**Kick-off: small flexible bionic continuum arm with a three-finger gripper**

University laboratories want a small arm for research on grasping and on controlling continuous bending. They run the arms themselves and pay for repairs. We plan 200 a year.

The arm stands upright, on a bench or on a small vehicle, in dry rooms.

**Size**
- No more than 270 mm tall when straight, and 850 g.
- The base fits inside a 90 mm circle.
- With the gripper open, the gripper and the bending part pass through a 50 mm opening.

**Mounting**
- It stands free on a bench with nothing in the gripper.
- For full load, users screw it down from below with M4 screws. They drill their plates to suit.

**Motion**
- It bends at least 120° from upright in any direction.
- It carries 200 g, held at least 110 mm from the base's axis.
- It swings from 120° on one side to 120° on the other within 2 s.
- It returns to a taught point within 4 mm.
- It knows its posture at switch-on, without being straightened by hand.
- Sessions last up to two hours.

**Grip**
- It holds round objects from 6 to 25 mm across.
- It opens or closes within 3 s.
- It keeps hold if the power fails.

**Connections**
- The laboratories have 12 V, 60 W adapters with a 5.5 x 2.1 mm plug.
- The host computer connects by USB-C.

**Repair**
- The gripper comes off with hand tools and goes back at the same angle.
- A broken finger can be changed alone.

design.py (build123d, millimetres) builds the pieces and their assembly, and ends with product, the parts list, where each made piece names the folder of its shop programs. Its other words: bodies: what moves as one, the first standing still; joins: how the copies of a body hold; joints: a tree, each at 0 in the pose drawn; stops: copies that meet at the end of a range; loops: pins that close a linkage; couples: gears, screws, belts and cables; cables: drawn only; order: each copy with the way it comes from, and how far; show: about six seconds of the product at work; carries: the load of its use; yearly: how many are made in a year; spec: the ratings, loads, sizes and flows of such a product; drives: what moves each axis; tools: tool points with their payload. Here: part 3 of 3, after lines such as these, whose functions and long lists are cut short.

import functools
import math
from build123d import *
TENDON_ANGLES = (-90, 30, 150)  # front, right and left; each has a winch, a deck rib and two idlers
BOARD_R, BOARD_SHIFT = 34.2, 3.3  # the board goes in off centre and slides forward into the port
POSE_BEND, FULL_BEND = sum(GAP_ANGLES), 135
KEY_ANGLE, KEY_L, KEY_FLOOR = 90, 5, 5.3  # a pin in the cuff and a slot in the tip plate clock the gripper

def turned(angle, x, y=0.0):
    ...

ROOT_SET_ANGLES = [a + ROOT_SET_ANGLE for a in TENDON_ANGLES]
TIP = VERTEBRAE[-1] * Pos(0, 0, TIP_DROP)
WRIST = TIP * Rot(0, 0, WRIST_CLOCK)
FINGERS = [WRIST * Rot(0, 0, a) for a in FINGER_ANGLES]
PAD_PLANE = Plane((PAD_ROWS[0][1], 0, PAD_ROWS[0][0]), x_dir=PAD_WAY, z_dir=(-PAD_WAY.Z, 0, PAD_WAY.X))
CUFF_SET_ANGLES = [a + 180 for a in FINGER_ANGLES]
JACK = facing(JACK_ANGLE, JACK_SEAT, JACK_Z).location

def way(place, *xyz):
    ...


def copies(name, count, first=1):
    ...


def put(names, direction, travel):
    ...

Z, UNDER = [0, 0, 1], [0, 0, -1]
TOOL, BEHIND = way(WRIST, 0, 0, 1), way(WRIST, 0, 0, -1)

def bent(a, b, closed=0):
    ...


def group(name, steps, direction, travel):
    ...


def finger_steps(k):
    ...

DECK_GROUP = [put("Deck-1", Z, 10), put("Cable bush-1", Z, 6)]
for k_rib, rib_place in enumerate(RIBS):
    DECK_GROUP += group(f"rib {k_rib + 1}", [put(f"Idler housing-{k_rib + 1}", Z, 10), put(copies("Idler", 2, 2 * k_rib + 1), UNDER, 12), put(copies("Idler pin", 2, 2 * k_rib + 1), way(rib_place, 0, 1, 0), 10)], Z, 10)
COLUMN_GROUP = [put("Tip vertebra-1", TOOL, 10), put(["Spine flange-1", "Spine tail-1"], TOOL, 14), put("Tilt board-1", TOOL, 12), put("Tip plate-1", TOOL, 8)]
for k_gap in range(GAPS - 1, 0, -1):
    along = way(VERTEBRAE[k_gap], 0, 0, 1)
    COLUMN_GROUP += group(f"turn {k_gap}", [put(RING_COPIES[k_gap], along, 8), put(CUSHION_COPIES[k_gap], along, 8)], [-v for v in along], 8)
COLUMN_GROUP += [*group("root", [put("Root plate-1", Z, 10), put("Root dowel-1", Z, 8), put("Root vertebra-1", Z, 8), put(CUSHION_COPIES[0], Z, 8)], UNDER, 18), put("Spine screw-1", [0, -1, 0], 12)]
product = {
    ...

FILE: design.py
    # Each plug goes in with its lead; the jack's passes through the tapped hole and turns with it, and is plugged in afterwards.
    # The servos' screws are tightened after the drums are on. A cap shuts each tendon's lower eye in; the upper eye is led round the idlers before the deck covers the drums,
    # and drawn through the column with a wire before that goes into the collar. It takes its toggle pin, and the servo then winds the slack up.
    # The wrist's wires are threaded before they are soldered and get their plug; a dab of silicone in the tilt board's hole takes their pull.
    # For service, three deck screws let the arm, deck and winches lift out of the shell as one, on the leads' slack; the board comes out below, past the light pipes,
    # once the floor is off; the gripper comes off by three set screws and a plug.
    "order": [
        put("Bottom plate-1", Z, 10),
        put(copies("Post", 3), Z, 20),
        put(copies("Floor screw", 3), UNDER, 12),
        put("Shell-1", Z, 35),
        {"group": "board", "steps": [put("Main board-1", Z, 5), put(["USB socket-1", "Power socket-1", "Gripper socket-1", *copies("Servo socket", 3), *copies("Board nut", 3)], Z, 8)]},
        {"put": ["@board"], "path": [[0, BOARD_SHIFT, 0], [0, 0, 35]]},
        put(copies("Board screw", 3), UNDER, 6),
        {"put": ["Light guide-1"], "path": [[0, 3.2, 0], [0, 0, 35]]},
        put(["Gripper plug-1", *copies("Servo plug", 3)], Z, 35),
        put("Power jack-1", way(JACK, 0, 0, 1), 16),
        {"put": ["Power plug-1"], "path": [[0, 0, 3], way(JACK, 0, 0, -12), [0, 0, 32]]},
        put("O-ring-1", Z, 6),
        *group("winches", [
            put("Drive frame-1", Z, 10),
            put("Dowel-1", Z, 10),
            *[put([f"Tendon servo-{k}", f"Servo output-{k}"], UNDER, 12) for k in (1, 2, 3)],
            put(copies("Servo film", 3), UNDER, 4),
            *[step for k in (1, 2, 3) for step in group(f"drum {k}", [put(f"Drum-{k}", Z, 8), put([f"Bearing outer ring-{k}", f"Bearing inner ring-{k}"], UNDER, 6)], Z, 8)],
            put(copies("Drum cap", 3), Z, 6),
            put(copies("Drum screw", 3), Z, 8),
            put(copies("Servo screw", 12), Z, 10),
            *group("deck", [*DECK_GROUP, put(copies("Housing screw", 3), UNDER, 10), put("Collar-1", Z, 12), put(copies("Collar screw", 3), UNDER, 10)], Z, 10),
            put(copies("Frame screw", 2), Z, 12)], Z, 35),
        put(copies("Deck screw", 3), Z, 20),
        *group("column", COLUMN_GROUP, Z, 16),
        *[put(f"Root set screw-{k}", [*turned(a, 1), 0], 8) for k, a in enumerate(ROOT_SET_ANGLES, 1)],
        *[put(f"Toggle pin-{k}", way(TIP, *turned(a, 1), 0), 6) for k, a in enumerate(TENDON_ANGLES, 1)],
        *group("gripper", [
            put("Barrel-1", TOOL, 10),
            *group("cuff", [put("Cuff-1", TOOL, 10), put("Cuff key-1", way(WRIST, *turned(KEY_ANGLE, 1), 0), 8)], BEHIND, 8),
            *group("motor", [put(["Gripper motor-1", "Lead screw-1"], TOOL, 10), put("Wrist socket-1", BEHIND, 6), put("Thrust collar-1", TOOL, 26), put(["Thrust race-1", "Thrust washer-1"], TOOL, 24)], BEHIND, 48),
            put(copies("Motor screw", 2), TOOL, 28),
            put("Wrist plug-1", BEHIND, 6),
            *group("plunger", [put("Plunger-1", TOOL, 10), put("Buffer-1", BEHIND, 4), put("Buffer-2", TOOL, 4)], TOOL, 18),
            put("Stop cap-1", TOOL, 6),
            *[step for k in range(3) for step in finger_steps(k)],
            put(copies("Finger", 3), TOOL, 26),
            *[put(f"Finger screw-{k}", way(p, 1, 0, 0), 8) for k, p in enumerate(FINGERS, 1)],
            *[put(f"Grip pad-{k}", way(p * PAD_PLANE.location, 0, 0, 1), 4) for k, p in enumerate(FINGERS, 1)]], TOOL, 16),
        *[put(f"Cuff set screw-{k}", way(WRIST, *turned(a, 1), 0), 8) for k, a in enumerate(CUFF_SET_ANGLES, 1)],
    ],
    "show": [
        {"move": bent(110, 0), "seconds": 0.8},
        {"move": bent(110, 0, 1), "seconds": 1.9},
        {"move": bent(0, 0, 1), "seconds": 0.8},
        {"move": bent(0, 100, 1), "seconds": 0.8},
        {"move": bent(-110, 0, 1), "seconds": 1},
        {"move": bent(-110, 0), "seconds": 1.9},
        {"move": bent(0, -90), "seconds": 0.9},
        {"move": bent(POSE_BEND, 0), "seconds": 0.8},
    ],
    "carries": [{"on": copies("Grip pad", 3), "newtons": 2}],
    "spec": {"grams": 750, "volts": 12, "watts": 60},
}
